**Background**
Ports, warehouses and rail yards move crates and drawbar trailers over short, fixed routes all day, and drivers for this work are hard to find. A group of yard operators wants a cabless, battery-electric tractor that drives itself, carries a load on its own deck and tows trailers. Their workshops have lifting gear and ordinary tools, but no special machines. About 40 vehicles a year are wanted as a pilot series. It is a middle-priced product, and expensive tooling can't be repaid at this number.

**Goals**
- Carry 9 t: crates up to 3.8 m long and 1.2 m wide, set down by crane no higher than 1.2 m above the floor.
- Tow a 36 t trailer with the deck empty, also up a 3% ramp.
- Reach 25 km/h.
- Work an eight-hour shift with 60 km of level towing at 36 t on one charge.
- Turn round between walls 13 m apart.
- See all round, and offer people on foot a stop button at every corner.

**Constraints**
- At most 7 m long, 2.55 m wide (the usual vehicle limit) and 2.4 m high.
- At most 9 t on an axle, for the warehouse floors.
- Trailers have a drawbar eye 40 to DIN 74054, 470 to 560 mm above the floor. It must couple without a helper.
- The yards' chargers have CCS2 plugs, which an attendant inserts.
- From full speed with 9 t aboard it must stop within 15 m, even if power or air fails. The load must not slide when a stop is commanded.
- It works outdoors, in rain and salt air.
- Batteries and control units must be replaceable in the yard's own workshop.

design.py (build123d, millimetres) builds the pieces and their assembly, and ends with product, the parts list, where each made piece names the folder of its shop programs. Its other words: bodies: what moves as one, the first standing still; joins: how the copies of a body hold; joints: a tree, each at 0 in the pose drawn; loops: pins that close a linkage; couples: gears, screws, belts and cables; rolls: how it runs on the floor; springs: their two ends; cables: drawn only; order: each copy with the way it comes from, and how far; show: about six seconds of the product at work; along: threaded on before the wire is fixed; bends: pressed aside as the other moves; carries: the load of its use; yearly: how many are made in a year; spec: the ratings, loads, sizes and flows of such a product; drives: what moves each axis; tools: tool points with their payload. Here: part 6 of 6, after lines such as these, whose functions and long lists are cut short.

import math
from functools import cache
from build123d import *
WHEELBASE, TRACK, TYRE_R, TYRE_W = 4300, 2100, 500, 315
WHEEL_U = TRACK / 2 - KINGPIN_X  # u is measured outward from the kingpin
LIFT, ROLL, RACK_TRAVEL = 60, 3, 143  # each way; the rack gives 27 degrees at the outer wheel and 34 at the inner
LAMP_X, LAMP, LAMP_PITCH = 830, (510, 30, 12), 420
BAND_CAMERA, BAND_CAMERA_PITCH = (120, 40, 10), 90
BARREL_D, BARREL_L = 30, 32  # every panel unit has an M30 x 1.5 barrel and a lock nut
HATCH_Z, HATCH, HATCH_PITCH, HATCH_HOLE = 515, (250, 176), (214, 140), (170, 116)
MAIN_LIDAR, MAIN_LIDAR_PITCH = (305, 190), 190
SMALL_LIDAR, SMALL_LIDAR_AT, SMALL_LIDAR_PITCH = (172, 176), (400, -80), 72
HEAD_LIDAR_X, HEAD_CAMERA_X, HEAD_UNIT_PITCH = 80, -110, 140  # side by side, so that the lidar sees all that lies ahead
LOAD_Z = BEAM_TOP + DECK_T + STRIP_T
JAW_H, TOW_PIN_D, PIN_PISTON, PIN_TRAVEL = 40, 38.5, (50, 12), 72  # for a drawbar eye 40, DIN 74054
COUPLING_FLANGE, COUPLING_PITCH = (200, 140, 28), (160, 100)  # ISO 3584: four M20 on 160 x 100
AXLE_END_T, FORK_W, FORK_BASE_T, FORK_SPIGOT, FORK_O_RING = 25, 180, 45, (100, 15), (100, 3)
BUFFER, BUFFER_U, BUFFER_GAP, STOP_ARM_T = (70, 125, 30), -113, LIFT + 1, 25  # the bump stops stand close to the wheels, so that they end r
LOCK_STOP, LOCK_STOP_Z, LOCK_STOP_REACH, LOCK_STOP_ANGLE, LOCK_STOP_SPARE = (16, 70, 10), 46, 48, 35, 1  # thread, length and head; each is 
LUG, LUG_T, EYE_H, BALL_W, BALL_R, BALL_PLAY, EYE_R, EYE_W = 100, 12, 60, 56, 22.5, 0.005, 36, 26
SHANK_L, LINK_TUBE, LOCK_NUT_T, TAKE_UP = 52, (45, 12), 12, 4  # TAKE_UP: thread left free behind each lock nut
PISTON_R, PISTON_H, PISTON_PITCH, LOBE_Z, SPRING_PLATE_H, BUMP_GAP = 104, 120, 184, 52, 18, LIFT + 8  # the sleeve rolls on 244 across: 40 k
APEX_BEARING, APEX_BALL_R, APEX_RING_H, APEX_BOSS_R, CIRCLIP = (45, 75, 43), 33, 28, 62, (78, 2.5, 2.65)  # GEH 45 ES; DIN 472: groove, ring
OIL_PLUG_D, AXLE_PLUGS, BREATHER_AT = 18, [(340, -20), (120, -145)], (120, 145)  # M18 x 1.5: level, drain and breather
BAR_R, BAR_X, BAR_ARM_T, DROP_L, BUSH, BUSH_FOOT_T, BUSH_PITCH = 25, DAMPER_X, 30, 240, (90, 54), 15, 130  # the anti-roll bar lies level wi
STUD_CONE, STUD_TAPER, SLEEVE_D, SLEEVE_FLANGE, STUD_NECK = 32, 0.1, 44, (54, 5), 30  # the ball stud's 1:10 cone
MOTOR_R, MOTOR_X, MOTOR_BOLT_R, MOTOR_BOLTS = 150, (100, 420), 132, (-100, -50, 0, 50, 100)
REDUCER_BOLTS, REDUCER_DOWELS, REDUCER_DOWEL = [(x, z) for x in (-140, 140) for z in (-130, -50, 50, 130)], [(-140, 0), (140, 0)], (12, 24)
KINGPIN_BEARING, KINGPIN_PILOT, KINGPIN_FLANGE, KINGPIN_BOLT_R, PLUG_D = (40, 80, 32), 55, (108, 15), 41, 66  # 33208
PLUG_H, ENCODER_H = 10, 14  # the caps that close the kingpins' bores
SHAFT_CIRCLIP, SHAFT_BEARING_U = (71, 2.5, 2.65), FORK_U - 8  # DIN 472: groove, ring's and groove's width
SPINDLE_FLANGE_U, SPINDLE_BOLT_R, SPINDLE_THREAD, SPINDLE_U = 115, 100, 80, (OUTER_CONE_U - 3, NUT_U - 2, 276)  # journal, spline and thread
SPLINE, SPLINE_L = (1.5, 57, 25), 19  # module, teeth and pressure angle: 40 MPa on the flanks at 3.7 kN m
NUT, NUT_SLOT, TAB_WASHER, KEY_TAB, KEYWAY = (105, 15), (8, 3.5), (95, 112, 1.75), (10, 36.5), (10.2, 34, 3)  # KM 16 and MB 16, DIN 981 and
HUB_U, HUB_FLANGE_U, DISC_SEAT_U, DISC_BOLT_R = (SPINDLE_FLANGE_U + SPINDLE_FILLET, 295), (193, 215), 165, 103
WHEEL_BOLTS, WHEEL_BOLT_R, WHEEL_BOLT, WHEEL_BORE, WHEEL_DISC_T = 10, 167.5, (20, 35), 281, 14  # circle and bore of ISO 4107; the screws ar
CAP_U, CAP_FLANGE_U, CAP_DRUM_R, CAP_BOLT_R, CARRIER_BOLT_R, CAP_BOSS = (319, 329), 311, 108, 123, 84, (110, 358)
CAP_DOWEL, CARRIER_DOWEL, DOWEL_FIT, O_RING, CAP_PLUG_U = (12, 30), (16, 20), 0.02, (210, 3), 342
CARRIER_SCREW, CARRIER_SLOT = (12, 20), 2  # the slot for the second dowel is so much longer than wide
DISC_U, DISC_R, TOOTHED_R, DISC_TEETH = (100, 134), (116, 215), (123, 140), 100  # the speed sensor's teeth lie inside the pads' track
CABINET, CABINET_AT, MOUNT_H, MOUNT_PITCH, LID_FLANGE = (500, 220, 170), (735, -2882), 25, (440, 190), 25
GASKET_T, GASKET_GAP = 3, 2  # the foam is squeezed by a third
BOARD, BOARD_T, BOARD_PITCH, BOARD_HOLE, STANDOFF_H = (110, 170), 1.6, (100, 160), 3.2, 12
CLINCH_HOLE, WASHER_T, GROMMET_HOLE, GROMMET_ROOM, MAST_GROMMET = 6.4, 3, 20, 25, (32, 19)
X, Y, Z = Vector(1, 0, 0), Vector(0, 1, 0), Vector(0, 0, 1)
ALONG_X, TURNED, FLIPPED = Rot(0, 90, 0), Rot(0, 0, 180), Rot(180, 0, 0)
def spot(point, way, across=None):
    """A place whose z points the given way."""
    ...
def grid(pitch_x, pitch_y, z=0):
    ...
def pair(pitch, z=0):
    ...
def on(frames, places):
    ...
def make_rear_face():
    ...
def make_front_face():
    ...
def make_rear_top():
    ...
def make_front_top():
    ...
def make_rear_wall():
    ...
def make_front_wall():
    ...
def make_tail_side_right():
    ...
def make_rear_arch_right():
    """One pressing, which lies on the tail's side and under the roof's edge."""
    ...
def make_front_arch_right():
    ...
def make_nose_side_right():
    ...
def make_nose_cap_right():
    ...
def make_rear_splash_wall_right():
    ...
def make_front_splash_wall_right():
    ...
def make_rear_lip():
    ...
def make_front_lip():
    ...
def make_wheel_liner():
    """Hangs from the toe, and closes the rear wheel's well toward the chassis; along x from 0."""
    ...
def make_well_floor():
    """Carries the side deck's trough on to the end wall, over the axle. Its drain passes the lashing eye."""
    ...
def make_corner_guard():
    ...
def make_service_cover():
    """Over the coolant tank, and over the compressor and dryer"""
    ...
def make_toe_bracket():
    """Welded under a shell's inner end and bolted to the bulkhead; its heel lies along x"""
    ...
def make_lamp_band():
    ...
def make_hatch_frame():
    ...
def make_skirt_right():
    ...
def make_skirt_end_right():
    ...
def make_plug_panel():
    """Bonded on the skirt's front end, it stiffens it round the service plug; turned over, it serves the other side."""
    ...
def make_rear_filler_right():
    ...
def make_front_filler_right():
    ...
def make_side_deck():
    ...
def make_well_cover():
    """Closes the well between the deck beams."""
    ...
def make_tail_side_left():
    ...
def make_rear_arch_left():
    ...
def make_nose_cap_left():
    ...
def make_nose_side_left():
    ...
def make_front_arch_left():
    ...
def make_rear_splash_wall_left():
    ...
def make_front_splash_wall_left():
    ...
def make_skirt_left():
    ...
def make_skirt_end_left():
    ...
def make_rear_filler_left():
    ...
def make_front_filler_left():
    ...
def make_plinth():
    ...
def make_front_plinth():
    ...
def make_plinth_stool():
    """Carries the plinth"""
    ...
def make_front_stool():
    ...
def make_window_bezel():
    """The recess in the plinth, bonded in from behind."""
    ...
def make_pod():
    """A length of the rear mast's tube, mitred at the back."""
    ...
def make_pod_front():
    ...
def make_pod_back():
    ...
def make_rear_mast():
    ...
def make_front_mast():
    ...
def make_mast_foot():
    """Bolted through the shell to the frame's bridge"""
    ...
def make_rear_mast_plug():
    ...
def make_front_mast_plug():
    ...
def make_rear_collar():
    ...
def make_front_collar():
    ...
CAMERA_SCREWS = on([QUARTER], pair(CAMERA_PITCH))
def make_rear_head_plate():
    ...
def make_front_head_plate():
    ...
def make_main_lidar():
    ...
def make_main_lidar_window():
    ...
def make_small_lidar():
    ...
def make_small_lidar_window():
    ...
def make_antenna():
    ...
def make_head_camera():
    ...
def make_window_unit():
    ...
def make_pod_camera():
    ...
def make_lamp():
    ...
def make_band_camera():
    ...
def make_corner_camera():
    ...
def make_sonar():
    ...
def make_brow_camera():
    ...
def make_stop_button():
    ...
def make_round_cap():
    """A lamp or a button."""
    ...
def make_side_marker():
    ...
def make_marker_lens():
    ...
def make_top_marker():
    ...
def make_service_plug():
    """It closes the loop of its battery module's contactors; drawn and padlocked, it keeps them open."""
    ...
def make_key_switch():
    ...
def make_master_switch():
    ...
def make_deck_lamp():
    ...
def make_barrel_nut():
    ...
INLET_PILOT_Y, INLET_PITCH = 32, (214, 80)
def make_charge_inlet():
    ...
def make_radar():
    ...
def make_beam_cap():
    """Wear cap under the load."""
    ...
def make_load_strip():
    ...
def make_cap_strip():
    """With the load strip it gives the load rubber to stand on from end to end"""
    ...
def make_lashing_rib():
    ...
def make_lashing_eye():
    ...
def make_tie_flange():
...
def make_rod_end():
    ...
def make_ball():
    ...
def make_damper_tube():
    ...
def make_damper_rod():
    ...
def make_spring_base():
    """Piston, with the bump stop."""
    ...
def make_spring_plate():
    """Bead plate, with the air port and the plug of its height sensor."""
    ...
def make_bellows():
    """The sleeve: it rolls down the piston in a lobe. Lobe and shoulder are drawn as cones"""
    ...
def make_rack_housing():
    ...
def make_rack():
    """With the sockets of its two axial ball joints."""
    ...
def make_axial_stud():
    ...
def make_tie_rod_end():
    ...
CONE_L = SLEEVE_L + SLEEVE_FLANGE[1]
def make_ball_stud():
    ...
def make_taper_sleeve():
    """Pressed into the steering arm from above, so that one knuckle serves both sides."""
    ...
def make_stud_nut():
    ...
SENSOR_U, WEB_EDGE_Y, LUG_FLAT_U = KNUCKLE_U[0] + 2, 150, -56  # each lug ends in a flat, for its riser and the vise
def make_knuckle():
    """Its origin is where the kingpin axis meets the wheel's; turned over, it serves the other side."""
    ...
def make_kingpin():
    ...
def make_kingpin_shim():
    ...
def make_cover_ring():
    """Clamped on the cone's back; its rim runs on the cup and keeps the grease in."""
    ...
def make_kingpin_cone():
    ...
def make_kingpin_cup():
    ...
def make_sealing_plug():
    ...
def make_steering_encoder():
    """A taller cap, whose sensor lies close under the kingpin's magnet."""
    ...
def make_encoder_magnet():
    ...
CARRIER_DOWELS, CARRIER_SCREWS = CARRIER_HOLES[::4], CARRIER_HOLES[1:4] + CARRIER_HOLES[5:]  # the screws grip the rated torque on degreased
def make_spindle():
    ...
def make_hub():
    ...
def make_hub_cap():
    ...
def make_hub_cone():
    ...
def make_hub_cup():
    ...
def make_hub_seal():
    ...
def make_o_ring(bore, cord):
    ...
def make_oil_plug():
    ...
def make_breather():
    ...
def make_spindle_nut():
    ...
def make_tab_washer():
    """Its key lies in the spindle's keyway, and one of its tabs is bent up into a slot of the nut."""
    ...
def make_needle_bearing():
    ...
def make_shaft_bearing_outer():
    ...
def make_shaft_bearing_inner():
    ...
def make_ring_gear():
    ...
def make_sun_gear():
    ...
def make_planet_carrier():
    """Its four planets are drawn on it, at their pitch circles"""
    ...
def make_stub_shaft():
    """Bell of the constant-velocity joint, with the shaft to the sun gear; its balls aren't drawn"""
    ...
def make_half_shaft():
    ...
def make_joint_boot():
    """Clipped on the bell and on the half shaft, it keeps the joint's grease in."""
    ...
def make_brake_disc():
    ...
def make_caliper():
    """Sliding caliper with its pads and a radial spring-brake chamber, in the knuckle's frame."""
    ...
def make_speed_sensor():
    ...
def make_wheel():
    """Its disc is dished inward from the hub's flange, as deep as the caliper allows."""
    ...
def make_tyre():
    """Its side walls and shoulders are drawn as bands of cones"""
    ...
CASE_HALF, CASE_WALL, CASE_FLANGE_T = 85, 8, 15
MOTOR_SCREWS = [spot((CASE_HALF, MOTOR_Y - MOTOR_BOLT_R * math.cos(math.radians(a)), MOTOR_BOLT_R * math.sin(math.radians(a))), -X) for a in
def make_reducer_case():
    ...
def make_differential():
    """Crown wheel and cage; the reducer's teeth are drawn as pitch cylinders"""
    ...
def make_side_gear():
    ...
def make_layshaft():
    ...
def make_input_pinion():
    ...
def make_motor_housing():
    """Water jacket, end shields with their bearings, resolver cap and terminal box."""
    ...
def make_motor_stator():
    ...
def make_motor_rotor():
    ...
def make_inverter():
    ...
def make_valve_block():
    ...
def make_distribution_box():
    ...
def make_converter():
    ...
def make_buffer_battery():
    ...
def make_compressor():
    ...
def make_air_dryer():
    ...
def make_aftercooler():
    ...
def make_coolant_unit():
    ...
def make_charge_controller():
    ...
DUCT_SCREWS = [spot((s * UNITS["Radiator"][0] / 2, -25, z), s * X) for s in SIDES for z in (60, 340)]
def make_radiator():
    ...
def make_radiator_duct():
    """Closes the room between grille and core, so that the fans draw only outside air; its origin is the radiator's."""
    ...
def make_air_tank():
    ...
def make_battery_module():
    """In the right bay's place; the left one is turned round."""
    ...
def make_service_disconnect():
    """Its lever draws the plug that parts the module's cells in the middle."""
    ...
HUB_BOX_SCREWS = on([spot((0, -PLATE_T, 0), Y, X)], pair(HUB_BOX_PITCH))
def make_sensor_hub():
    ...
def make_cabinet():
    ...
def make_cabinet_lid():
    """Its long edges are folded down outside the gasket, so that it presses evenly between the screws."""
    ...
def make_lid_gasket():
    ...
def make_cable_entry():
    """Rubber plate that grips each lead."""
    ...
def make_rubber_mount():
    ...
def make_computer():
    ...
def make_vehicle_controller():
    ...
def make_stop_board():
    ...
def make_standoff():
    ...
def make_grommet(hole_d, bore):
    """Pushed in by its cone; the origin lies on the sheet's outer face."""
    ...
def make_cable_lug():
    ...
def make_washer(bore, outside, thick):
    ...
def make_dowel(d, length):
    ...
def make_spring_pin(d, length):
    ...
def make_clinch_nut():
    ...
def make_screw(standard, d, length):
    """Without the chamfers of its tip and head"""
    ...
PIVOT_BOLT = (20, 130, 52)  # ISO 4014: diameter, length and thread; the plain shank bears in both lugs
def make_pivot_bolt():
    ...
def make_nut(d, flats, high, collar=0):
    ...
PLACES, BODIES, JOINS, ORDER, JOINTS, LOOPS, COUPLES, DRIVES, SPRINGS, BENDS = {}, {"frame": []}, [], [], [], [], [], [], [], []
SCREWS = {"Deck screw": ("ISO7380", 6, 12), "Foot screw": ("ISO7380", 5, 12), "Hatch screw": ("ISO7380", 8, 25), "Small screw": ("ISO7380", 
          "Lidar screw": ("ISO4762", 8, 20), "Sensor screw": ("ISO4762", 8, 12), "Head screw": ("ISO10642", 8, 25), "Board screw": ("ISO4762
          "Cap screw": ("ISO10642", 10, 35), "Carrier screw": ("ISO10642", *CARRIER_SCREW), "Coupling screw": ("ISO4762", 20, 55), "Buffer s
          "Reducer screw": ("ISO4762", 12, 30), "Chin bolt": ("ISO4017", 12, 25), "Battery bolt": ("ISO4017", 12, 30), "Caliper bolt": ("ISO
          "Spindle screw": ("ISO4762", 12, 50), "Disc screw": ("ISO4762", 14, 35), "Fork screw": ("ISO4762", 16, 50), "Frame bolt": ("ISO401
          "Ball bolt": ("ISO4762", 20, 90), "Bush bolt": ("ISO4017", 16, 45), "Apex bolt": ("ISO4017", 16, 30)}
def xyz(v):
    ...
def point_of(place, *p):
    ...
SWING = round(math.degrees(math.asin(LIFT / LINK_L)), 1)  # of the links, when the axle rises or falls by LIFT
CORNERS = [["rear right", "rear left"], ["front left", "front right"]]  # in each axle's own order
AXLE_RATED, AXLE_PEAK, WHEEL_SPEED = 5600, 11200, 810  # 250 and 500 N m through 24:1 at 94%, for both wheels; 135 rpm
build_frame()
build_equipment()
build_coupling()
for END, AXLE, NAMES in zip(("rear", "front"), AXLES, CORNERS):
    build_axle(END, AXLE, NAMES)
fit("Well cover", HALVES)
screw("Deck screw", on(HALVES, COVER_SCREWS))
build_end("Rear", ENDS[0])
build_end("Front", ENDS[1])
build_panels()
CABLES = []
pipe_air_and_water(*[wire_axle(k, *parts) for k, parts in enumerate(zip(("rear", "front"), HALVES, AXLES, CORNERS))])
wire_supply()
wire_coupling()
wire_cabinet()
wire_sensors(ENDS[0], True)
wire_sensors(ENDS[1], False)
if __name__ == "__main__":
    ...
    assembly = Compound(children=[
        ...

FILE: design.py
        *[at * make_rail_stiffener() for at in PLACES["Rail stiffener"]],  # Rail stiffener
        *[at * make_cross_member() for at in PLACES["Cross member"]],  # Cross member
        *[at * make_link_bar() for at in PLACES["Link bar"]],  # Link bar
        *[at * make_bulkhead() for at in PLACES["Bulkhead"]],  # Bulkhead
        *[at * make_link_gusset() for at in PLACES["Link gusset"]],  # Link gusset
        *[at * make_cradle_beam() for at in PLACES["Cradle beam"]],  # Cradle beam
        *[at * make_belly_pan() for at in PLACES["Belly pan"]],  # Belly pan
        *[at * make_battery_cradle() for at in PLACES["Battery cradle"]],  # Battery cradle
        *[at * make_cradle_end() for at in PLACES["Cradle end"]],  # Cradle end
        *[at * make_outrigger() for at in PLACES["Outrigger"]],  # Outrigger
        *[at * make_outrigger_flange() for at in PLACES["Outrigger flange"]],  # Outrigger flange
        *[at * make_panel_tab() for at in PLACES["Panel tab"]],  # Panel tab
        *[at * make_front_tab() for at in PLACES["Front tab"]],  # Front tab
        *[at * make_battery_hook() for at in PLACES["Battery hook"]],  # Battery hook
        *[at * make_deck_tie() for at in PLACES["Deck tie"]],  # Deck tie
        *[at * make_tie_flange() for at in PLACES["Tie flange"]],  # Tie flange
        *[at * make_beam_end_plate() for at in PLACES["Beam end plate"]],  # Beam end plate
        *[at * make_mast_bridge() for at in PLACES["Mast bridge"]],  # Mast bridge
        *[at * make_bridge_leg() for at in PLACES["Bridge leg"]],  # Bridge leg
        *[at * make_nut(12, 19, 10) for at in PLACES["Weld nut"]],  # Weld nut
        *[at * make_beam_cap() for at in PLACES["Beam cap"]],  # Beam cap
        *[at * make_lashing_rib() for at in PLACES["Lashing rib"]],  # Lashing rib
        *[at * make_lashing_eye() for at in PLACES["Lashing eye"]],  # Lashing eye
        *[at * make_tray_hanger() for at in PLACES["Tray hanger"]],  # Tray hanger
        *[at * make_hanger_foot() for at in PLACES["Hanger foot"]],  # Hanger foot
        *[at * make_screw(*SCREWS["Frame bolt"]) for at in PLACES["Frame bolt"]],  # Frame bolt
        *[at * make_rear_tray() for at in PLACES["Rear tray"]],  # Rear tray
        *[at * make_rear_tray_wall() for at in PLACES["Rear tray wall"]],  # Rear tray wall
        *[at * make_spring_seat() for at in PLACES["Spring seat"]],  # Spring seat
        *[at * make_lug() for at in PLACES["Lug"]],  # Lug
        *[at * make_lug_web() for at in PLACES["Lug web"]],  # Lug web
        *[at * make_stop_arm() for at in PLACES["Stop arm"]],  # Stop arm
        *[at * make_striker() for at in PLACES["Striker"]],  # Striker
        *[at * make_inlet_plate() for at in PLACES["Inlet plate"]],  # Inlet plate
        *[at * make_tow_cheek() for at in PLACES["Tow cheek"]],  # Tow cheek
        *[at * make_tow_beam() for at in PLACES["Tow beam"]],  # Tow beam
        *[at * make_tow_pad() for at in PLACES["Tow pad"]],  # Tow pad
        *[at * make_front_tray() for at in PLACES["Front tray"]],  # Front tray
        *[at * make_front_tray_wall() for at in PLACES["Front tray wall"]],  # Front tray wall
        *[at * make_load_strip() for at in PLACES["Load strip"]],  # Load strip
        *[at * make_cap_strip() for at in PLACES["Cap strip"]],  # Cap strip
        *[at * make_inverter() for at in PLACES["Inverter"]],  # Inverter
        *[at * make_valve_block() for at in PLACES["Valve block"]],  # Valve block
        *[at * make_distribution_box() for at in PLACES["Distribution box"]],  # Distribution box
        *[at * make_converter() for at in PLACES["Converter"]],  # Converter
        *[at * make_air_tank() for at in PLACES["Air tank"]],  # Air tank
        *[at * make_screw(*SCREWS["Unit screw"]) for at in PLACES["Unit screw"]],  # Unit screw
        *[at * make_charge_inlet() for at in PLACES["Charge inlet"]],  # Charge inlet
        *[at * make_coupling() for at in PLACES["Coupling"]],  # Coupling
        *[at * make_coupling_pin() for at in PLACES["Coupling pin"]],  # Coupling pin
        *[at * make_screw(*SCREWS["Coupling screw"]) for at in PLACES["Coupling screw"]],  # Coupling screw
        *[at * make_trailer_socket() for at in PLACES["Trailer socket"]],  # Trailer socket
        *[at * make_radar() for at in PLACES["Radar"]],  # Radar
        *[at * make_buffer_battery() for at in PLACES["Buffer battery"]],  # Buffer battery
        *[at * make_compressor() for at in PLACES["Compressor"]],  # Compressor
        *[at * make_air_dryer() for at in PLACES["Air dryer"]],  # Air dryer
        *[at * make_aftercooler() for at in PLACES["Aftercooler"]],  # Aftercooler
        *[at * make_coolant_unit() for at in PLACES["Coolant unit"]],  # Coolant unit
        *[at * make_radiator() for at in PLACES["Radiator"]],  # Radiator
        *[at * make_radiator_duct() for at in PLACES["Radiator duct"]],  # Radiator duct
        *[at * make_charge_controller() for at in PLACES["Charge controller"]],  # Charge controller
        *[at * make_cable_lug() for at in PLACES["Cable lug"]],  # Cable lug
        *[at * make_screw(*SCREWS["Sensor screw"]) for at in PLACES["Sensor screw"]],  # Sensor screw
        *[at * make_rubber_mount() for at in PLACES["Rubber mount"]],  # Rubber mount
        *[at * make_cabinet() for at in PLACES["Cabinet"]],  # Cabinet
        *[at * make_clinch_nut() for at in PLACES["Clinch nut"]],  # Clinch nut
        *[at * make_cable_entry() for at in PLACES["Cable entry"]],  # Cable entry
        *[at * make_computer() for at in PLACES["Computer"]],  # Computer
        *[at * make_vehicle_controller() for at in PLACES["Vehicle controller"]],  # Vehicle controller
        *[at * make_screw(*SCREWS["Foot screw"]) for at in PLACES["Foot screw"]],  # Foot screw
        *[at * make_standoff() for at in PLACES["Standoff"]],  # Standoff
        *[at * make_stop_board() for at in PLACES["Stop board"]],  # Stop board
        *[at * make_screw(*SCREWS["Board screw"]) for at in PLACES["Board screw"]],  # Board screw
        *[at * make_washer(5.3, 10, GASKET_GAP) for at in PLACES["Lid spacer"]],  # Lid spacer
        *[at * make_cabinet_lid() for at in PLACES["Cabinet lid"]],  # Cabinet lid
        *[at * make_lid_gasket() for at in PLACES["Lid gasket"]],  # Lid gasket
        *[at * make_sensor_hub() for at in PLACES["Sensor hub"]],  # Sensor hub
        *[at * make_screw(*SCREWS["Lidar screw"]) for at in PLACES["Lidar screw"]],  # Lidar screw
        *[at * make_battery_module() for at in PLACES["Battery module"]],  # Battery module
        *[at * make_service_disconnect() for at in PLACES["Service disconnect"]],  # Service disconnect
        *[at * make_screw(*SCREWS["Battery bolt"]) for at in PLACES["Battery bolt"]],  # Battery bolt
        *[at * make_nut(12, 18, 10.8, 3.6) for at in PLACES["Battery nut"]],  # Battery nut
        *[at * make_wishbone() for at in PLACES["Wishbone"]],  # Wishbone
        *[at * make_rod_end() for at in PLACES["Rod end"]],  # Rod end
        *[at * make_ball() for at in PLACES["Rod end ball"]],  # Rod end ball
        *[at * make_rod_end() for at in PLACES["LH rod end"]],  # LH rod end
        *[at * make_ball() for at in PLACES["LH rod end ball"]],  # LH rod end ball
        *[at * make_nut(24, 36, LOCK_NUT_T) for at in PLACES["LH lock nut"]],  # LH lock nut
        *[at * make_apex_bearing_outer() for at in PLACES["Apex bearing outer"]],  # Apex bearing outer
        *[at * make_apex_bearing_inner() for at in PLACES["Apex bearing inner"]],  # Apex bearing inner
        *[at * make_circlip(*CIRCLIP) for at in PLACES["Circlip"]],  # Circlip
        *[at * make_pivot_bolt() for at in PLACES["Pivot bolt"]],  # Pivot bolt
        *[at * make_nut(20, 30, 17, 3) for at in PLACES["Pivot nut"]],  # Pivot nut
        *[at * make_damper_rod() for at in PLACES["Damper rod"]],  # Damper rod
        *[at * make_damper_tube() for at in PLACES["Damper tube"]],  # Damper tube
        *[at * make_ball() for at in PLACES["Damper ball"]],  # Damper ball
        *[at * make_axle_face() for at in PLACES["Axle face"]],  # Axle face
        *[at * make_reducer_pad() for at in PLACES["Reducer pad"]],  # Reducer pad
        *[at * make_axle_strip() for at in PLACES["Axle strip"]],  # Axle strip
        *[at * make_axle_back() for at in PLACES["Axle back"]],  # Axle back
        *[at * make_axle_end() for at in PLACES["Axle end"]],  # Axle end
        *[at * make_axle_fork() for at in PLACES["Axle fork"]],  # Axle fork
        *[at * make_shaft_seal() for at in PLACES["Shaft seal"]],  # Shaft seal
        *[at * make_circlip(*SHAFT_CIRCLIP) for at in PLACES["Bearing circlip"]],  # Bearing circlip
        *[at * make_o_ring(*FORK_O_RING) for at in PLACES["Fork O-ring"]],  # Fork O-ring
        *[at * make_screw(*SCREWS["Fork screw"]) for at in PLACES["Fork screw"]],  # Fork screw
        *[at * make_buffer() for at in PLACES["Buffer"]],  # Buffer
        *[at * make_screw(*SCREWS["Buffer screw"]) for at in PLACES["Buffer screw"]],  # Buffer screw
        *[at * make_nut(16, 24, 8) for at in PLACES["Stop nut"]],  # Stop nut
        *[at * make_lock_stop() for at in PLACES["Lock stop"]],  # Lock stop
        *[at * make_joint_boot() for at in PLACES["Joint boot"]],  # Joint boot
        *[at * make_dowel(*REDUCER_DOWEL) for at in PLACES["Reducer dowel"]],  # Reducer dowel
        *[at * make_reducer_seal() for at in PLACES["Reducer seal"]],  # Reducer seal
        *[at * make_axle_dome() for at in PLACES["Axle dome"]],  # Axle dome
        *[at * make_spring_pad() for at in PLACES["Spring pad"]],  # Spring pad
        *[at * make_apex_pin() for at in PLACES["Apex pin"]],  # Apex pin
        *[at * make_oil_plug() for at in PLACES["Oil plug"]],  # Oil plug
        *[at * make_breather() for at in PLACES["Breather"]],  # Breather
        *[at * make_differential() for at in PLACES["Differential"]],  # Differential
        *[at * make_layshaft() for at in PLACES["Layshaft"]],  # Layshaft
        *[at * make_input_pinion() for at in PLACES["Input pinion"]],  # Input pinion
        *[at * make_side_gear() for at in PLACES["Side gear"]],  # Side gear
        *[at * make_reducer_case() for at in PLACES["Reducer case"]],  # Reducer case
        *[at * make_screw(*SCREWS["Reducer screw"]) for at in PLACES["Reducer screw"]],  # Reducer screw
        *[at * make_motor_housing() for at in PLACES["Motor housing"]],  # Motor housing
        *[at * make_motor_stator() for at in PLACES["Motor stator"]],  # Motor stator
        *[at * make_motor_rotor() for at in PLACES["Motor rotor"]],  # Motor rotor
        *[at * make_screw(*SCREWS["Flange screw"]) for at in PLACES["Flange screw"]],  # Flange screw
        *[at * make_shaft_bearing_outer() for at in PLACES["Shaft bearing outer"]],  # Shaft bearing outer
        *[at * make_shaft_bearing_inner() for at in PLACES["Shaft bearing inner"]],  # Shaft bearing inner
        *[at * make_half_shaft() for at in PLACES["Half shaft"]],  # Half shaft
        *[at * make_stub_shaft() for at in PLACES["Stub shaft"]],  # Stub shaft
        *[at * make_steering_encoder() for at in PLACES["Steering encoder"]],  # Steering encoder
        *[at * make_kingpin_cup() for at in PLACES["Kingpin cup"]],  # Kingpin cup
        *[at * make_kingpin_cone() for at in PLACES["Kingpin cone"]],  # Kingpin cone
        *[at * make_cover_ring() for at in PLACES["Cover ring"]],  # Cover ring
        *[at * make_sealing_plug() for at in PLACES["Sealing plug"]],  # Sealing plug
        *[at * make_knuckle() for at in PLACES["Knuckle"]],  # Knuckle
        *[at * make_kingpin_shim() for at in PLACES["Kingpin shim"]],  # Kingpin shim
        *[at * make_kingpin() for at in PLACES["Kingpin"]],  # Kingpin
        *[at * make_encoder_magnet() for at in PLACES["Encoder magnet"]],  # Encoder magnet
        *[at * make_screw(*SCREWS["Kingpin screw"]) for at in PLACES["Kingpin screw"]],  # Kingpin screw
        *[at * make_spindle() for at in PLACES["Spindle"]],  # Spindle
        *[at * make_needle_bearing() for at in PLACES["Needle bearing"]],  # Needle bearing
        *[at * make_speed_sensor() for at in PLACES["Speed sensor"]],  # Speed sensor
        *[at * make_hub() for at in PLACES["Hub"]],  # Hub
        *[at * make_hub_cup() for at in PLACES["Hub cup"]],  # Hub cup
        *[at * make_hub_cone() for at in PLACES["Hub cone"]],  # Hub cone
        *[at * make_spring_pin(*CAP_DOWEL) for at in PLACES["Spring pin"]],  # Spring pin
        *[at * make_screw(*SCREWS["Spindle screw"]) for at in PLACES["Spindle screw"]],  # Spindle screw
        *[at * make_screw(*SCREWS["Disc screw"]) for at in PLACES["Disc screw"]],  # Disc screw
        *[at * make_hub_seal() for at in PLACES["Hub seal"]],  # Hub seal
        *[at * make_brake_disc() for at in PLACES["Brake disc"]],  # Brake disc
        *[at * make_ring_gear() for at in PLACES["Ring gear"]],  # Ring gear
        *[at * make_tab_washer() for at in PLACES["Tab washer"]],  # Tab washer
        *[at * make_spindle_nut() for at in PLACES["Spindle nut"]],  # Spindle nut
        *[at * make_sun_gear() for at in PLACES["Sun gear"]],  # Sun gear
        *[at * make_hub_cap() for at in PLACES["Hub cap"]],  # Hub cap
        *[at * make_dowel(*CARRIER_DOWEL) for at in PLACES["Carrier dowel"]],  # Carrier dowel
        *[at * make_o_ring(*O_RING) for at in PLACES["O-ring"]],  # O-ring
        *[at * make_planet_carrier() for at in PLACES["Planet carrier"]],  # Planet carrier
        *[at * make_screw(*SCREWS["Carrier screw"]) for at in PLACES["Carrier screw"]],  # Carrier screw
        *[at * make_screw(*SCREWS["Cap screw"]) for at in PLACES["Cap screw"]],  # Cap screw
        *[at * make_caliper() for at in PLACES["Caliper"]],  # Caliper
        *[at * make_screw(*SCREWS["Caliper bolt"]) for at in PLACES["Caliper bolt"]],  # Caliper bolt
        *[at * make_rack_housing() for at in PLACES["Rack housing"]],  # Rack housing
        *[at * make_rack() for at in PLACES["Rack"]],  # Rack
        *[at * make_screw(*SCREWS["Rack bolt"]) for at in PLACES["Rack bolt"]],  # Rack bolt
        *[at * make_tie_rod() for at in PLACES["Tie rod"]],  # Tie rod
        *[at * make_axial_stud() for at in PLACES["Axial stud"]],  # Axial stud
        *[at * make_tie_rod_end() for at in PLACES["Tie rod end"]],  # Tie rod end
        *[at * make_ball_stud() for at in PLACES["Ball stud"]],  # Ball stud
        *[at * make_stud_nut() for at in PLACES["Stud nut"]],  # Stud nut
        *[at * make_taper_sleeve() for at in PLACES["Taper sleeve"]],  # Taper sleeve
        *[at * make_nut(24, 36, LOCK_NUT_T) for at in PLACES["Lock nut"]],  # Lock nut
        *[at * make_screw(*SCREWS["Ball bolt"]) for at in PLACES["Ball bolt"]],  # Ball bolt
        *[at * make_spring_plate() for at in PLACES["Spring plate"]],  # Spring plate
        *[at * make_bellows() for at in PLACES["Bellows"]],  # Bellows
        *[at * make_spring_base() for at in PLACES["Spring base"]],  # Spring base
        *[at * make_screw(*SCREWS["Short screw"]) for at in PLACES["Short screw"]],  # Short screw
        *[at * make_washer(17, 50, WASHER_T) for at in PLACES["Apex washer"]],  # Apex washer
        *[at * make_screw(*SCREWS["Apex bolt"]) for at in PLACES["Apex bolt"]],  # Apex bolt
        *[at * make_bush_block() for at in PLACES["Bush block"]],  # Bush block
        *[at * make_roll_bar() for at in PLACES["Roll bar"]],  # Roll bar
        *[at * make_screw(*SCREWS["Bush bolt"]) for at in PLACES["Bush bolt"]],  # Bush bolt
        *[at * make_nut(16, 24, 14.8, 4.8) for at in PLACES["Bush nut"]],  # Bush nut
        *[at * make_drop_link() for at in PLACES["Drop link"]],  # Drop link
        *[at * make_lower_link() for at in PLACES["Lower link"]],  # Lower link

        *[at * make_well_cover() for at in PLACES["Well cover"]],  # Well cover
        *[at * make_screw(*SCREWS["Deck screw"]) for at in PLACES["Deck screw"]],  # Deck screw
        *[at * make_rear_top() for at in PLACES["Rear top"]],  # Rear top
        *[at * make_rear_wall() for at in PLACES["Rear wall"]],  # Rear wall
        *[at * make_well_floor() for at in PLACES["Well floor"]],  # Well floor
        *[at * make_rear_face() for at in PLACES["Rear face"]],  # Rear face
        *[at * make_rear_splash_wall_right() for at in PLACES["Rear splash wall right"]],  # Rear splash wall right
        *[at * make_rear_splash_wall_left() for at in PLACES["Rear splash wall left"]],  # Rear splash wall left
        *[at * make_tail_side_right() for at in PLACES["Tail side right"]],  # Tail side right
        *[at * make_tail_side_left() for at in PLACES["Tail side left"]],  # Tail side left
        *[at * make_rear_arch_right() for at in PLACES["Rear arch right"]],  # Rear arch right
        *[at * make_rear_arch_left() for at in PLACES["Rear arch left"]],  # Rear arch left
        *[at * make_rear_lip() for at in PLACES["Rear lip"]],  # Rear lip
        *[at * make_wheel_liner() for at in PLACES["Wheel liner"]],  # Wheel liner
        *[at * make_toe_bracket() for at in PLACES["Toe bracket"]],  # Toe bracket
        *[at * make_round_cap() for at in PLACES["Charge lamp"]],  # Charge lamp
        *[at * make_plinth_stool() for at in PLACES["Plinth stool"]],  # Plinth stool
        *[at * make_grommet(GROMMET_HOLE, 6) for at in PLACES["Grommet"]],  # Grommet
        *[at * make_grommet(*MAST_GROMMET) for at in PLACES["Mast grommet"]],  # Mast grommet
        *[at * make_lamp_band() for at in PLACES["Lamp band"]],  # Lamp band
        *[at * make_lamp() for at in PLACES["Tail lamp"]],  # Tail lamp
        *[at * make_band_camera() for at in PLACES["Band camera"]],  # Band camera
        *[at * make_screw(*SCREWS["Lamp screw"]) for at in PLACES["Lamp screw"]],  # Lamp screw
        *[at * make_corner_camera() for at in PLACES["Corner camera"]],  # Corner camera
        *[at * make_barrel_nut() for at in PLACES["Barrel nut"]],  # Barrel nut
        *[at * make_sonar() for at in PLACES["Sonar"]],  # Sonar
        *[at * make_stop_button() for at in PLACES["Stop button"]],  # Stop button
        *[at * make_brow_camera() for at in PLACES["Brow camera"]],  # Brow camera
        *[at * make_side_marker() for at in PLACES["Side marker"]],  # Side marker
        *[at * make_marker_lens() for at in PLACES["Marker lens"]],  # Marker lens
        *[at * make_top_marker() for at in PLACES["Top marker"]],  # Top marker
        *[at * make_pod() for at in PLACES["Pod"]],  # Pod
        *[at * make_pod_front() for at in PLACES["Pod front"]],  # Pod front
        *[at * make_pod_back() for at in PLACES["Pod back"]],  # Pod back
        *[at * make_screw(*SCREWS["Small screw"]) for at in PLACES["Small screw"]],  # Small screw
        *[at * make_pod_camera() for at in PLACES["Pod camera"]],  # Pod camera
        *[at * make_washer(13, 37, WASHER_T) for at in PLACES["Chin washer"]],  # Chin washer
        *[at * make_screw(*SCREWS["Chin bolt"]) for at in PLACES["Chin bolt"]],  # Chin bolt
        *[at * make_hatch_frame() for at in PLACES["Hatch frame"]],  # Hatch frame
        *[at * make_screw(*SCREWS["Hatch screw"]) for at in PLACES["Hatch screw"]],  # Hatch screw
        *[at * make_mast_foot() for at in PLACES["Mast foot"]],  # Mast foot
        *[at * make_rear_mast() for at in PLACES["Rear mast"]],  # Rear mast
        *[at * make_rear_mast_plug() for at in PLACES["Rear mast plug"]],  # Rear mast plug
        *[at * make_plinth() for at in PLACES["Plinth"]],  # Plinth
        *[at * make_window_bezel() for at in PLACES["Window bezel"]],  # Window bezel
        *[at * make_window_unit() for at in PLACES["Window unit"]],  # Window unit
        *[at * make_nut(5, 8, 4.7, 1.5) for at in PLACES["Window nut"]],  # Window nut
        *[at * make_small_lidar() for at in PLACES["Small lidar"]],  # Small lidar
        *[at * make_small_lidar_window() for at in PLACES["Small lidar window"]],  # Small lidar window
        *[at * make_rear_collar() for at in PLACES["Rear collar"]],  # Rear collar
        *[at * make_rear_head_plate() for at in PLACES["Rear head plate"]],  # Rear head plate
        *[at * make_screw(*SCREWS["Head screw"]) for at in PLACES["Head screw"]],  # Head screw
        *[at * make_main_lidar() for at in PLACES["Main lidar"]],  # Main lidar
        *[at * make_main_lidar_window() for at in PLACES["Main lidar window"]],  # Main lidar window
        *[at * make_front_top() for at in PLACES["Front top"]],  # Front top
        *[at * make_front_wall() for at in PLACES["Front wall"]],  # Front wall
        *[at * make_front_face() for at in PLACES["Front face"]],  # Front face
        *[at * make_front_splash_wall_right() for at in PLACES["Front splash wall right"]],  # Front splash wall right
        *[at * make_front_splash_wall_left() for at in PLACES["Front splash wall left"]],  # Front splash wall left
        *[at * make_nose_cap_right() for at in PLACES["Nose cap right"]],  # Nose cap right
        *[at * make_nose_cap_left() for at in PLACES["Nose cap left"]],  # Nose cap left
        *[at * make_nose_side_right() for at in PLACES["Nose side right"]],  # Nose side right
        *[at * make_nose_side_left() for at in PLACES["Nose side left"]],  # Nose side left
        *[at * make_front_arch_right() for at in PLACES["Front arch right"]],  # Front arch right
        *[at * make_front_arch_left() for at in PLACES["Front arch left"]],  # Front arch left
        *[at * make_front_lip() for at in PLACES["Front lip"]],  # Front lip
        *[at * make_service_cover() for at in PLACES["Service cover"]],  # Service cover
        *[at * make_round_cap() for at in PLACES["Reset button"]],  # Reset button
        *[at * make_key_switch() for at in PLACES["Key switch"]],  # Key switch
        *[at * make_master_switch() for at in PLACES["Master switch"]],  # Master switch
        *[at * make_deck_lamp() for at in PLACES["Deck lamp"]],  # Deck lamp
        *[at * make_lamp() for at in PLACES["Head lamp"]],  # Head lamp
        *[at * make_corner_guard() for at in PLACES["Corner guard"]],  # Corner guard
        *[at * make_front_mast() for at in PLACES["Front mast"]],  # Front mast
        *[at * make_front_mast_plug() for at in PLACES["Front mast plug"]],  # Front mast plug
        *[at * make_front_stool() for at in PLACES["Front stool"]],  # Front stool
        *[at * make_front_plinth() for at in PLACES["Front plinth"]],  # Front plinth
        *[at * make_antenna() for at in PLACES["Antenna"]],  # Antenna
        *[at * make_front_collar() for at in PLACES["Front collar"]],  # Front collar
        *[at * make_front_head_plate() for at in PLACES["Front head plate"]],  # Front head plate
        *[at * make_head_camera() for at in PLACES["Head camera"]],  # Head camera
        *[at * make_side_deck() for at in PLACES["Side deck"]],  # Side deck
        *[at * make_skirt_right() for at in PLACES["Skirt right"]],  # Skirt right
        *[at * make_skirt_end_right() for at in PLACES["Skirt end right"]],  # Skirt end right
        *[at * make_service_plug() for at in PLACES["Service plug"]],  # Service plug
        *[at * make_plug_panel() for at in PLACES["Plug panel"]],  # Plug panel
        *[at * make_rear_filler_right() for at in PLACES["Rear filler right"]],  # Rear filler right
        *[at * make_front_filler_right() for at in PLACES["Front filler right"]],  # Front filler right
        *[at * make_skirt_left() for at in PLACES["Skirt left"]],  # Skirt left
        *[at * make_skirt_end_left() for at in PLACES["Skirt end left"]],  # Skirt end left
        *[at * make_rear_filler_left() for at in PLACES["Rear filler left"]],  # Rear filler left
        *[at * make_front_filler_left() for at in PLACES["Front filler left"]],  # Front filler left
        *[at * make_wheel() for at in PLACES["Wheel"]],  # Wheel
        *[at * make_tyre() for at in PLACES["Tyre"]],  # Tyre
        *[at * make_screw("ISO10642", *WHEEL_BOLT) for at in PLACES["Wheel screw"]],  # Wheel screw
    ])

# ================================================================ product
GREY, BLACK, STEEL, ALLOY, CASE = "#63676c paint", "#17181a paint", "steel", "aluminium", "#1c1d20 plastic"
S235, S355, SHEET_ALU = "mild steel S235", "structural steel S355", "aluminium 5052-H32"
MADE = {(S235, GREY): ["Rear top", "Rear wall", "Rear face", "Front top", "Front wall", "Front face", "Rear lip", "Front lip", "Side deck", "Beam cap", "Plinth stool", "Corner guard", "Hatch frame",
                       "Pod", "Pod front", "Pod back", "Toe bracket", "Lashing eye", "Well floor", "Front stool"]
                      + [f"{name} {side}" for name in ("Tail side", "Nose cap", "Nose side", "Front arch", "Rear splash wall", "Front splash wall") for side in ("right", "left")],
        ("steel DC01", GREY): ["Rear arch right", "Rear arch left"],
        (SHEET_ALU, GREY): ["Well cover", "Plinth", "Front plinth", "Service cover", "Plug panel"] + [f"{name} {side}" for name in ("Skirt", "Skirt end", "Rear filler", "Front filler") for side in ("right", "left")],
        (SHEET_ALU, "#7d848c paint"): ["Lamp band", "Cabinet lid"], (S235, "#7d848c paint"): ["Cabinet"],
        (S235, "#3f4246 paint"): ["Mast foot", "Rear mast", "Front mast", "Rear mast plug", "Front mast plug"],
        ("aluminium 6061-T6", "black anodised aluminium"): ["Rear head plate", "Front head plate"],
        (S235, BLACK): ["Cross member", "Deck tie", "Belly pan", "Battery cradle", "Outrigger", "Panel tab", "Front tab", "Mast bridge", "Rear tray", "Front tray", "Axle dome", "Wheel liner", "Inlet plate",
                        "Tie flange", "Outrigger flange", "Cradle end", "Bridge leg", "Rear tray wall", "Front tray wall"],
        (S355, BLACK): ["Deck beam", "Rail", "Bulkhead", "Link gusset", "Cradle beam", "Beam end plate", "Lashing rib", "Tray hanger", "Spring seat", "Lug", "Axle face", "Axle back", "Axle strip", "Axle end",
                        "Lug web", "Stop arm", "Hanger foot", "Battery hook", "Spring pad", "Wishbone", "Lower link", "Drop link", "Tie rod", "Link bar", "Apex pin", "Rail stiffener", "Striker", "Reducer pad",
                        "Tow beam", "Tow pad", "Tow cheek", "Rail flange"],
        ("ductile iron", BLACK): ["Knuckle", "Axle fork", "Hub", "Hub cap"],
        ("alloy steel 42CrMo4", "blackened steel"): ["Spindle", "Kingpin", "Taper sleeve"],
        (SHEET_ALU, BLACK): ["Window bezel", "Radiator duct"], ("stainless steel 304", STEEL): ["Kingpin shim"], ("foam", "black rubber"): ["Lid gasket"],
        ("rubber EPDM", "black rubber"): ["Load strip", "Rear collar", "Front collar", "Cable entry"], ("rubber EPDM", "#63676c rubber"): ["Cap strip"],
        ("FR4", "green"): ["Stop board"]}


def thread(male, d, pitch, place, length):
    """A thread that runs from a place against its z."""
    return {"male": male, "d": d, "pitch": pitch, "from": xyz(place.position), "to": xyz(point_of(place, 0, 0, -length))}


def tapped(places, d, length):
    return [thread(False, d, {3: 0.5, 5: 0.8, 8: 1.25, 10: 1.5, 12: 1.75, 20: 2.5}[d], place, length) for place in places]


def bought(name, finish, kilograms, threads=(), **more):
    return {"bought": name, "finish": finish, "grams": round(1000 * kilograms, 1), **({"threads": list(threads)} if threads else {}), **more}


under = lambda places: on(places, [FLIPPED])
BARREL_THREAD = [thread(True, BARREL_D, 1.5, Location(), BARREL_L)]
REDUCER, MOTOR = "axle reducer 8:1, two helical stages with bevel differential, 4 kN m", "permanent-magnet traction motor 600 V, 80 kW rated, 110 kW peak, 250 and 500 N m, water jacket, resolver"
HUB_SET = "planetary hub gear set 3:1, 6 kN m, with its booted constant-velocity half shaft; ring gear splined module {}, {} teeth, {} degrees".format(*SPLINE)
BATTERY_UNIT = "lithium-ion battery module 600 V 100 kWh with manager, protection, thermistors, contactors, their outside loop and a manual service disconnect"
RACK_UNIT = "electric steering rack actuator 600 V 5 kW, 40 kN, two planetary stages, holding brake, driver and two axial ball joints"
AIR_SPRING, DAMPER, ROD_END = "pneumatic rolling-lobe bellows cylinder 280, 40 kN at 8.5 bar, 10 bar at most, with bump stop and height sensor", "hydraulic shock absorber, 150 stroke, with rebound stop and ball eyes", "rod end M24 with ball for an M20 bolt, 200 kN"
LH_ROD_END, TIE_ROD_END = ROD_END.replace("M24", "M24 left-hand"), "truck tie-rod end, shank M24, ball stud with cone 32 1:10 and M24 x 1.5, sealed"
SHANK_THREAD = [thread(True, 24, 3, spot((EYE_H, 0, 0), -X), SHANK_L)]
APEX_JOINT, ROLL_BAR = "spherical plain bearing GEH 45 ES-2RS", "anti-roll bar 50 x 1080, spring steel, with splined arms and two bush blocks"
WHEEL = f"steel disc wheel 22.5 x 9.00, made to order with inset {HUB_FLANGE_U[1] - WHEEL_U:.0f}, {WHEEL_BOLTS} countersunk holes on {2 * WHEEL_BOLT_R:.0f}, bore {WHEEL_BORE}, with mounted tyre 315/70 R22.5, 4 t"
COUPLING = "automatic drawbar coupling for eye 40, trailers to 36 t, D 130 kN, with pneumatic cylinder 50 x 72, 24 V valve and two position switches"
MARKER = "LED side marker and indicator 24 V 2 W"
LIDARS = "lidar 128 channels, 360 degrees, 24 V 30 W", "lidar 32 channels, 360 degrees, 24 V 12 W"
BOUGHT = {
    "Inverter": bought("traction inverter 600 V 110 kW 260 A, water cooled, with safe torque off", ALLOY, 22),
    "Valve block": bought("electronic brake modulator with anti-lock, load-sensed stop ramp, spring-brake, trailer control and levelling valves, two circuits, 24 V, 10 bar", BLACK, 12),
    "Distribution box": bought("distribution box 600 V 400 A with fuses, precharge, insulation monitor, two main and two charge contactors, a traction and a steering contactor with mirror contacts, "
                               "and a keyed 24 V relay with low-voltage cut-off", ALLOY, 51),
    "Charge controller": bought("CCS charge controller with power-line modem, ISO 15118, 24 V 5 W", ALLOY, 0.8),
    "Converter": bought("DC converter 600 V to 24 V, 3 kW", ALLOY, 6),
    "Air tank": bought("steel air tank 15 litres, 12.5 bar, with check valve and drain", BLACK, 9),
    "Buffer battery": bought("AGM battery 12 V 60 Ah, size L2, in a weatherproof box with a 150 A fuse", CASE, 19),
    "Compressor": bought("oil-free two-stage air compressor with intercooler, 600 V 3 kW, 10 bar", ALLOY, 38),
    "Air dryer": bought("air dryer with unloader and safety valve, 10 bar", BLACK, 7),
    "Aftercooler": bought("water-cooled aftercooler 1.5 kW, 12 bar, air in at 220 C at most, with separator and automatic drain", ALLOY, 5),
    "Coolant unit": bought("coolant pump with tank, 24 V 200 W", CASE, 16),
    "Radiator": bought("radiator 15 kW with two guarded fans, 24 V, 200 W each", BLACK, 20, tapped(DUCT_SCREWS, 5, 10)),
    "Battery module": bought(BATTERY_UNIT, ALLOY, 700), "Service disconnect": bought(BATTERY_UNIT, "#e8701a plastic", 0.5),
    "Rubber mount": bought("rubber mount 30 x 25, M8 stud and M8 hole", "black rubber", 0.05, [thread(True, 8, 1.25, Location(), 10), *tapped([Pos(0, 0, MOUNT_H)], 8, 12)]),
    "Computer": bought("fanless perception computer with inertial unit, 24 V 60 W", BLACK, 2.5),
    "Vehicle controller": bought("vehicle and safety controller with radio stop receiver, CAN, 24 V 10 W", ALLOY, 1.2),
    "Standoff": bought("brass spacer M3 x 12, male and female", "brass", 0.003, [thread(True, 3, 0.5, Location(), 5), *tapped([Pos(0, 0, STANDOFF_H)], 3, 7)]),
    "Sensor hub": bought("Ethernet switch with radio router and I/O, 24 ports M12, 24 V 20 W", ALLOY, 3, tapped(HUB_BOX_SCREWS, 8, 16)),
    "Rod end": bought(ROD_END, "zinc steel", 1.0, SHANK_THREAD), "Rod end ball": bought(ROD_END, STEEL, 0.3),
    "LH rod end": bought(LH_ROD_END, "zinc steel", 1.0, SHANK_THREAD), "LH rod end ball": bought(LH_ROD_END, STEEL, 0.3),
    "LH lock nut": bought("thin nut DIN 439 M24 left-hand", "zinc steel", 0.06, [thread(False, 24, 3, FLIPPED, LOCK_NUT_T)]),
    "Tie rod end": bought(TIE_ROD_END, BLACK, 1.4, SHANK_THREAD),
    "Ball stud": bought(TIE_ROD_END, STEEL, 0.8, [thread(True, 24, 1.5, Pos(0, 0, 3 - STUD_NECK - CONE_L), 33)]),
    "Stud nut": bought("all-metal flanged lock nut M24 x 1.5, class 10", "zinc steel", 0.17, [thread(False, 24, 1.5, FLIPPED, 24)]),
    "Pivot bolt": bought("hexagon bolt ISO 4014 M{} x {}, 10.9".format(*PIVOT_BOLT), "zinc steel", 0.39, [thread(True, PIVOT_BOLT[0], 2.5, Pos(0, 0, PIVOT_BOLT[2] - PIVOT_BOLT[1]), PIVOT_BOLT[2])]),
    "Pivot nut": bought("all-metal lock nut ISO 7042 M20, class 10", "zinc steel", 0.07, tapped([FLIPPED], 20, 20)),
    "Buffer": bought("bump stop {} x {} x {} on a steel base, rubber 80 Shore, 100 kN".format(*BUFFER), "black rubber", 0.55, material="rubber NR"),
    "Lock stop": bought("steering stop screw M{} x {} with hardened domed head, 10.9".format(*LOCK_STOP), "blackened steel", 0.14, [thread(True, LOCK_STOP[0], 2, Pos(0, 0, -LOCK_STOP[2]), LOCK_STOP[1])]),
    "Roll bar": bought(ROLL_BAR, BLACK, 19, tapped([BAR_ARM_EYE], 20, BAR_ARM_T)), "Bush block": bought(ROLL_BAR, BLACK, 3),
    "Damper rod": bought(DAMPER, BLACK, 2.6), "Damper tube": bought(DAMPER, BLACK, 3.6), "Damper ball": bought(DAMPER, STEEL, 0.3),
    "Spring plate": bought(AIR_SPRING, "zinc steel", 3.5, tapped(SPRING_SCREWS, 12, 16)),
    "Spring base": bought(AIR_SPRING, "zinc steel", 4.5, tapped(under(pair(PISTON_PITCH)), 12, 20)),
    "Bellows": bought(AIR_SPRING, "black rubber", 2.5, material="rubber"),
    "Reducer case": bought(REDUCER, ALLOY, 26), "Differential": bought(REDUCER, STEEL, 22), "Side gear": bought(REDUCER, STEEL, 1.8),
    "Layshaft": bought(REDUCER, STEEL, 12), "Input pinion": bought(REDUCER, STEEL, 3.4),
    "Motor housing": bought(MOTOR, ALLOY, 28, tapped(on(MOTOR_SCREWS, [Pos(0, 0, CASE_HALF - MOTOR_X[0])]), 12, 24)),
    "Motor stator": bought(MOTOR, "copper", 42), "Motor rotor": bought(MOTOR, STEEL, 29),
    "Half shaft": bought(HUB_SET, "blackened steel", 10), "Stub shaft": bought(HUB_SET, "blackened steel", 5.5), "Ring gear": bought(HUB_SET, STEEL, 5.5), "Sun gear": bought(HUB_SET, STEEL, 1),
    "Joint boot": bought(HUB_SET, "black rubber", 0.15, material="rubber CR"),
    "Planet carrier": bought(HUB_SET, STEEL, 3.8, tapped(on([Pos(0, 0, CAP_U[0])], CARRIER_SCREWS), CARRIER_SCREW[0], 11)),
    "Shaft bearing outer": bought("ball bearing 6008 C3", STEEL, 0.1), "Shaft bearing inner": bought("ball bearing 6008 C3", STEEL, 0.09),
    "Kingpin cup": bought("tapered roller bearing 33208", STEEL, 0.25), "Kingpin cone": bought("tapered roller bearing 33208", STEEL, 0.48),
    "Hub cup": bought("tapered roller bearing 32018 X", STEEL, 0.6), "Hub cone": bought("tapered roller bearing 32018 X", STEEL, 1.15),
    "Needle bearing": bought("drawn cup needle bearing HK 4520", STEEL, 0.056),
    "Hub seal": bought("shaft seal 110 x 140 x 12 with dust lip, NBR", "black rubber", 0.15, material="rubber NBR"),
    "Shaft seal": bought("shaft seal DIN 3760 45 x 62 x 8 with dust lip, NBR", "black rubber", 0.025, material="rubber NBR"),
    "Reducer seal": bought("O-ring 315 x 5, NBR", "black rubber", 0.025, material="rubber NBR"),
    "Sealing plug": bought("sealing cap 66 x 10, NBR on steel", "black rubber", 0.04, material="rubber NBR"),
    "Steering encoder": bought(f"two-channel magnetic absolute encoder, 5 V, moulded into an NBR sealing cap {PLUG_D} x {ENCODER_H}", "black rubber", 0.06, material="rubber NBR"),
    "Encoder magnet": {"bought": "MAGNET 10x3"},  # magnetised across its diameter, which the stock name doesn't say
    "Apex bearing outer": bought(APEX_JOINT, STEEL, 0.35), "Apex bearing inner": bought(APEX_JOINT, STEEL, 0.45),
    "Circlip": bought("retaining clip for a bore, DIN 472 75 x 2.5", "blackened steel", 0.02, material="spring steel", flexible=True),
    "Bearing circlip": bought("retaining clip for a bore, DIN 472 68 x 2.5", "blackened steel", 0.018, material="spring steel", flexible=True),
    "Spring pin": bought("slotted spring pin ISO 8752 {} x {}".format(*CAP_DOWEL), "blackened steel", 0.017, material="spring steel"),
    "Cover ring": bought("steel cover ring for bearing 33208, 0.3 thick", "zinc steel", 0.01),
    "Oil plug": bought("taper plug DIN 906 M18 x 1.5", "zinc steel", 0.015, [thread(True, OIL_PLUG_D, 1.5, Pos(0, 0, -1), 10)]),
    "Breather": bought("breather M18 x 1.5", "brass", 0.06, [thread(True, OIL_PLUG_D, 1.5, Location(), 12)]),
    "Weld nut": bought("weld nut DIN 929 M12", STEEL, 0.014, tapped([FLIPPED], 12, 10)),
    "Apex washer": bought("large washer ISO 7093, 16", "zinc steel", 0.04), "Chin washer": bought("large washer ISO 7093, 12", "zinc steel", 0.022),
    "Lid spacer": bought("spacer ring 5.3 x 10 x 2", "zinc steel", 0.001), "Cable lug": bought("angled cable lug 35 mm2, M8", "copper", 0.02),
    "Grommet": bought("split grommet for a 20 hole and a 6 lead, EPDM", "black rubber", 0.003, material="rubber EPDM"),
    "Mast grommet": bought("split grommet for a {} hole, bore {}, EPDM".format(*MAST_GROMMET), "black rubber", 0.006, material="rubber EPDM"),
    "O-ring": {"bought": "ORING {}x{}".format(*O_RING)}, "Fork O-ring": {"bought": "ORING {}x{}".format(*FORK_O_RING)}, "Clinch nut": {"bought": "CLINCH M5"},
    "Reducer dowel": {"bought": "ISO2338 {}x{}".format(*REDUCER_DOWEL)}, "Carrier dowel": {"bought": "ISO2338 {}x{}".format(*CARRIER_DOWEL)},
    "Speed sensor": bought("wheel speed sensor M12 x 1, 24 V", STEEL, 0.05, [thread(True, 12, 1, Location(), DISC_U[0] - 1 - SENSOR_U)]),
    "Spindle nut": bought("bearing nut KM 16, M80 x 2", STEEL, 0.4, [thread(False, SPINDLE_THREAD, 2, FLIPPED, NUT[1])]),
    "Tab washer": bought("tab washer MB 16", STEEL, 0.046),
    "Wheel screw": bought("countersunk socket screw ISO 10642 M{} x {}, 10.9".format(*WHEEL_BOLT), "blackened steel", 0.11, [thread(True, WHEEL_BOLT[0], 2.5, Pos(0, 0, -0.62 * WHEEL_BOLT[0]), WHEEL_BOLT[1] - 0.62 * WHEEL_BOLT[0])]),
    "Coupling": bought(COUPLING, "#2c2f33 paint", 30, tapped(FLANGE_HOLES, 20, COUPLING_FLANGE[2])), "Coupling pin": bought(COUPLING, STEEL, 1.2),
    "Trailer socket": bought("trailer connector with two self-sealing air couplings and a 7-pole socket ISO 7638, 24 V", BLACK, 1.3),
    "Brake disc": bought(f"ventilated brake disc 430 x 34 with {DISC_TEETH} teeth for a speed sensor", "cast iron", 27),
    "Caliper": bought("air disc brake caliper, 15 kN m at 8.5 bar, with a spring-brake chamber that gives 5 kN m", BLACK, 42),
    "Rack housing": bought(RACK_UNIT, ALLOY, 60), "Rack": bought(RACK_UNIT, "chrome", 18), "Axial stud": bought(RACK_UNIT, STEEL, 0.75, SHANK_THREAD),
    "Wheel": bought(WHEEL, "#1d1e21 paint", 42), "Tyre": bought(WHEEL, "black rubber", 64, material="rubber NR"),
    "Charge inlet": bought("charge inlet socket CCS2, 1000 V 250 A, with flap, plug lock and pin thermistors", "#35383c plastic", 2.5, tapped(grid(*INLET_PITCH), 8, 12)),
    "Radar": bought("radar 77 GHz, 24 V 8 W", CASE, 1, tapped(grid(*HATCH_PITCH), 8, 12)),
    "Tail lamp": bought("LED light bar, red, 24 V 6 W", "#ff3b3b plastic", 0.2, tapped(under(pair(LAMP_PITCH)), 5, 10)),
    "Head lamp": bought("LED light bar, white, 24 V 20 W", "#f2f4f5 plastic", 0.2, tapped(under(pair(LAMP_PITCH)), 5, 10)),
    "Band camera": bought("stereo camera, 24 V 3 W", CASE, 0.1, tapped(under(pair(BAND_CAMERA_PITCH)), 5, 10)),
    "Corner camera": bought("fisheye camera M30, 24 V 3 W", CASE, 0.12, BARREL_THREAD),
    "Sonar": bought("ultrasonic sensor M30, 24 V 1 W", "#2c2f33 plastic", 0.15, BARREL_THREAD),
    "Brow camera": bought("reversing camera M30, 24 V 3 W", "#2c2f33 plastic", 0.2, BARREL_THREAD),
    "Stop button": bought("emergency stop button 30 mm, two opening contacts, 24 V", "#4a1616 plastic", 0.08, BARREL_THREAD),
    "Reset button": bought("push button 30 mm, one closing contact, 24 V", "#1f4f9a plastic", 0.06, BARREL_THREAD),
    "Key switch": bought("key switch 30 mm, off and on, two contacts, 24 V", "nickel", 0.08, BARREL_THREAD),
    "Master switch": bought("battery master switch 24 V 250 A, lockable, with a leading contact", "#8c1a1a plastic", 0.45),
    "Deck lamp": bought("LED work lamp M30, 24 V 6 W", CASE, 0.1, BARREL_THREAD),
    "Charge lamp": bought("LED charge lamp M30, 24 V 1 W", "#2c2f33 plastic", 0.05, BARREL_THREAD),
    "Side marker": bought(MARKER, CASE, 0.15, BARREL_THREAD), "Marker lens": bought(MARKER, "#f0a021 plastic", 0.02),
    "Top marker": bought("LED status lamp, amber, 24 V 2 W", "#f0a021 plastic", 0.08, BARREL_THREAD),
    "Service plug": bought("lockable service plug with its socket M30, two poles, 24 V", "#7d848c plastic", 0.08, BARREL_THREAD),
    "Barrel nut": bought("lock nut M30 x 1.5", "nickel", 0.02, [thread(False, BARREL_D, 1.5, FLIPPED, 6)]),
    "Pod camera": bought("wide-angle camera, 24 V 4 W", CASE, 0.3), "Window unit": bought("camera and radar unit, 24 V 15 W", CASE, 1.1),
    "Main lidar": bought(LIDARS[0], BLACK, 8, tapped(under(grid(MAIN_LIDAR_PITCH, MAIN_LIDAR_PITCH)), 8, 16)), "Main lidar window": bought(LIDARS[0], "#101f4d plastic", 0.6),
    "Small lidar": bought(LIDARS[1], BLACK, 2.2, tapped(under(grid(SMALL_LIDAR_PITCH, SMALL_LIDAR_PITCH) + pair(HEAD_UNIT_PITCH)), 8, 13)), "Small lidar window": bought(LIDARS[1], "#101a38 plastic", 0.2),
    "Antenna": bought("satellite and radio antenna M30", CASE, 0.1, BARREL_THREAD),
    "Head camera": bought("three-lens camera head, 24 V 12 W", "#2c2f33 paint", 3, tapped(under(CAMERA_SCREWS), 8, 16)),
    "Bush nut": {"bought": "ISO7040 M16"}, "Battery nut": {"bought": "ISO7040 M12"}, "Window nut": {"bought": "ISO7040 M5"}, "Lock nut": {"bought": "ISO4035 M24"}, "Stop nut": {"bought": "ISO4035 M16"},
    **{name: {"bought": f"{standard} M{d}x{length}", **({"finish": "blackened steel"} if standard == "ISO7380" or "Ca" in name else {})}
       for name, (standard, d, length) in SCREWS.items()}}

WHEELS = [f"{corner} wheel" for corners in CORNERS for corner in corners]
PAYLOAD, CRAB_TRAVEL = 9000, 70  # up to this much rack, the wheels of an axle stay parallel within 2 degrees
DRAWBAR_PULL = round(2 * AXLE_PEAK * 1000 / TYRE_R)  # both axles at their peak; half of it, their rating, takes a trailer of 36 t up 3%
product = {
    "name": "Cabless electric yard tractor",
    "yearly": 40,
    "pieces": {**{name: {"folder": name.lower().replace(" ", "_"), "material": material, "finish": finish} for (material, finish), names in MADE.items() for name in names}, **BOUGHT},
    "bodies": BODIES, "joins": JOINS, "joints": JOINTS, "loops": LOOPS, "couples": COUPLES, "drives": DRIVES, "springs": SPRINGS, "bends": BENDS,
    "rolls": {"along": [0, 1, 0], "wheels": [[wheel, f"Tyre-{k + 1}"] for k, wheel in enumerate(WHEELS)]},
    "tools": [{"on": "Beam cap-1", "at": [0, 0, LOAD_Z], "payload_kg": PAYLOAD}],
    "carries": [{"on": ["Cap strip-1", "Cap strip-2", "Load strip-1", "Load strip-2"], "newtons": round(PAYLOAD * 9.81)},
                {"on": ["Coupling-1"], "newtons": DRAWBAR_PULL, "way": [0, -1, 0]}],

    # 600 V bus: two modules of 200 A each, through fuses and main contactors in the distribution box, to the compressor (6 A) and two converters; through the traction
    #   contactor to two inverters (260 A peak, 50 mm2, three phases and a resolver lead to each motor); through the steering contactor to two rack drivers (12 A).
    # Off: the key switch, through the front hub's terminals, holds the box's 24 V relay, which also drops at 23 V. The master switch parts the buffer batteries' plus, and its
    #   leading contact opens the main contactors first. Each service plug keeps its module's contactors open; each module's disconnect parts its cells, for work on the bus.
    # Charging, 250 A (70 mm2): the inlet's DC pins are dead behind two charge contactors in the box. The charge controller talks to the charger on the pilot, locks the plug,
    #   watches the pins' heat, lights the charge lamp, closes those contactors once the voltages match, and bars driving while a plug is in.
    # 24 V: two converters of 125 A and two buffer batteries in series, fused in the box, to the computer (3 A), controller, stop board, valve blocks, inverters'
    #   logic, pump (8 A), fans (17 A) and the two sensor hubs (6 A each), which feed every lidar, camera, sonar, radar and lamp. CAN runs with these leads.
    # Earth: the bus floats, under an insulation monitor. The screens of its leads bond each case to the box; the box has a lug on the belly pan, the inlet's earth pin
    #   has one on its plate, and the rear tray's strap one on a tray hanger: all three on masked seats of the welded frame.
    # Feedback: each resolver to its inverter, wheel speed and height sensors to their valve block, each steering encoder to its rack driver;
    #   the hubs to the computer by Ethernet.
    # Stop: the four buttons lie in series on two channels of opposite polarity, through the hubs' terminals to the stop board; the controller's watchdog and radio stop
    #   lie in both. Its force-guided relays switch both poles of four outputs, on a lead of their own. Two drop at once: the traction contactor, and the run signal, without which
    #   the inverters give no torque and the modulators, which stay live, ramp the service brakes to 3 m/s2 by the bellows' pressure: 2.4 s from full speed. Two drop 4 s later:
    #   the steering contactor, and the valves that hold the spring brakes off. The relays pick up only on the reset button, and only if they and the contactors have dropped.
    # Load: it stands on rubber (friction 0.6) between two headboards, and is lashed. If all power fails, the spring brakes alone give 2.6 m/s2 laden, and 4.2 with 3 t aboard.
    #   Each tyre bears 4 t at road speed, and 35% more at 25 km/h.
    #   The controller works out each axle's load from its bellows' pressure, which the valve blocks read, and bars driving above 9 t.
    # Towing: drawbar trailers to 36 t. With the pin up, the vehicle backs on to the eye, which its lift brings level with the mouth; the pin drops, and two switches report it home.
    #   The rear valve block works the coupling's valve and the trailer's brakes, through a twin hose and a lead that go on to the socket under the tow beam.
    # Air, 10 bar: compressor, a stainless pipe, aftercooler, dryer, three tanks, valve blocks; from each a twin hose to each brake chamber and a hose to each bellows.
    # Coolant: pump, aftercooler, front inverter, front motor, rear inverter, rear motor, radiator.
    "cables": CABLES,
    "order": ORDER,
    "show": [{"move": {"rear lift": -SWING, "front lift": -SWING, "coupling": PIN_TRAVEL, "roll": -600}, "seconds": 1.2},
             {"move": {"rear lift": 0, "front lift": 0, "coupling": 0}, "seconds": 0.8},
             {"move": {"rear steering": RACK_TRAVEL, "front steering": RACK_TRAVEL, "roll": 1000}, "seconds": 1.2},
             {"move": {"rear steering": -CRAB_TRAVEL, "front steering": CRAB_TRAVEL, "roll": 2400}, "seconds": 1.4},
             {"move": {"rear steering": 0, "front steering": 0, "roll": 4200}, "seconds": 1.4}],
    "spec": {"grams": 6600000, "size": [2470, 6320, 2080], "volts": 600},
}
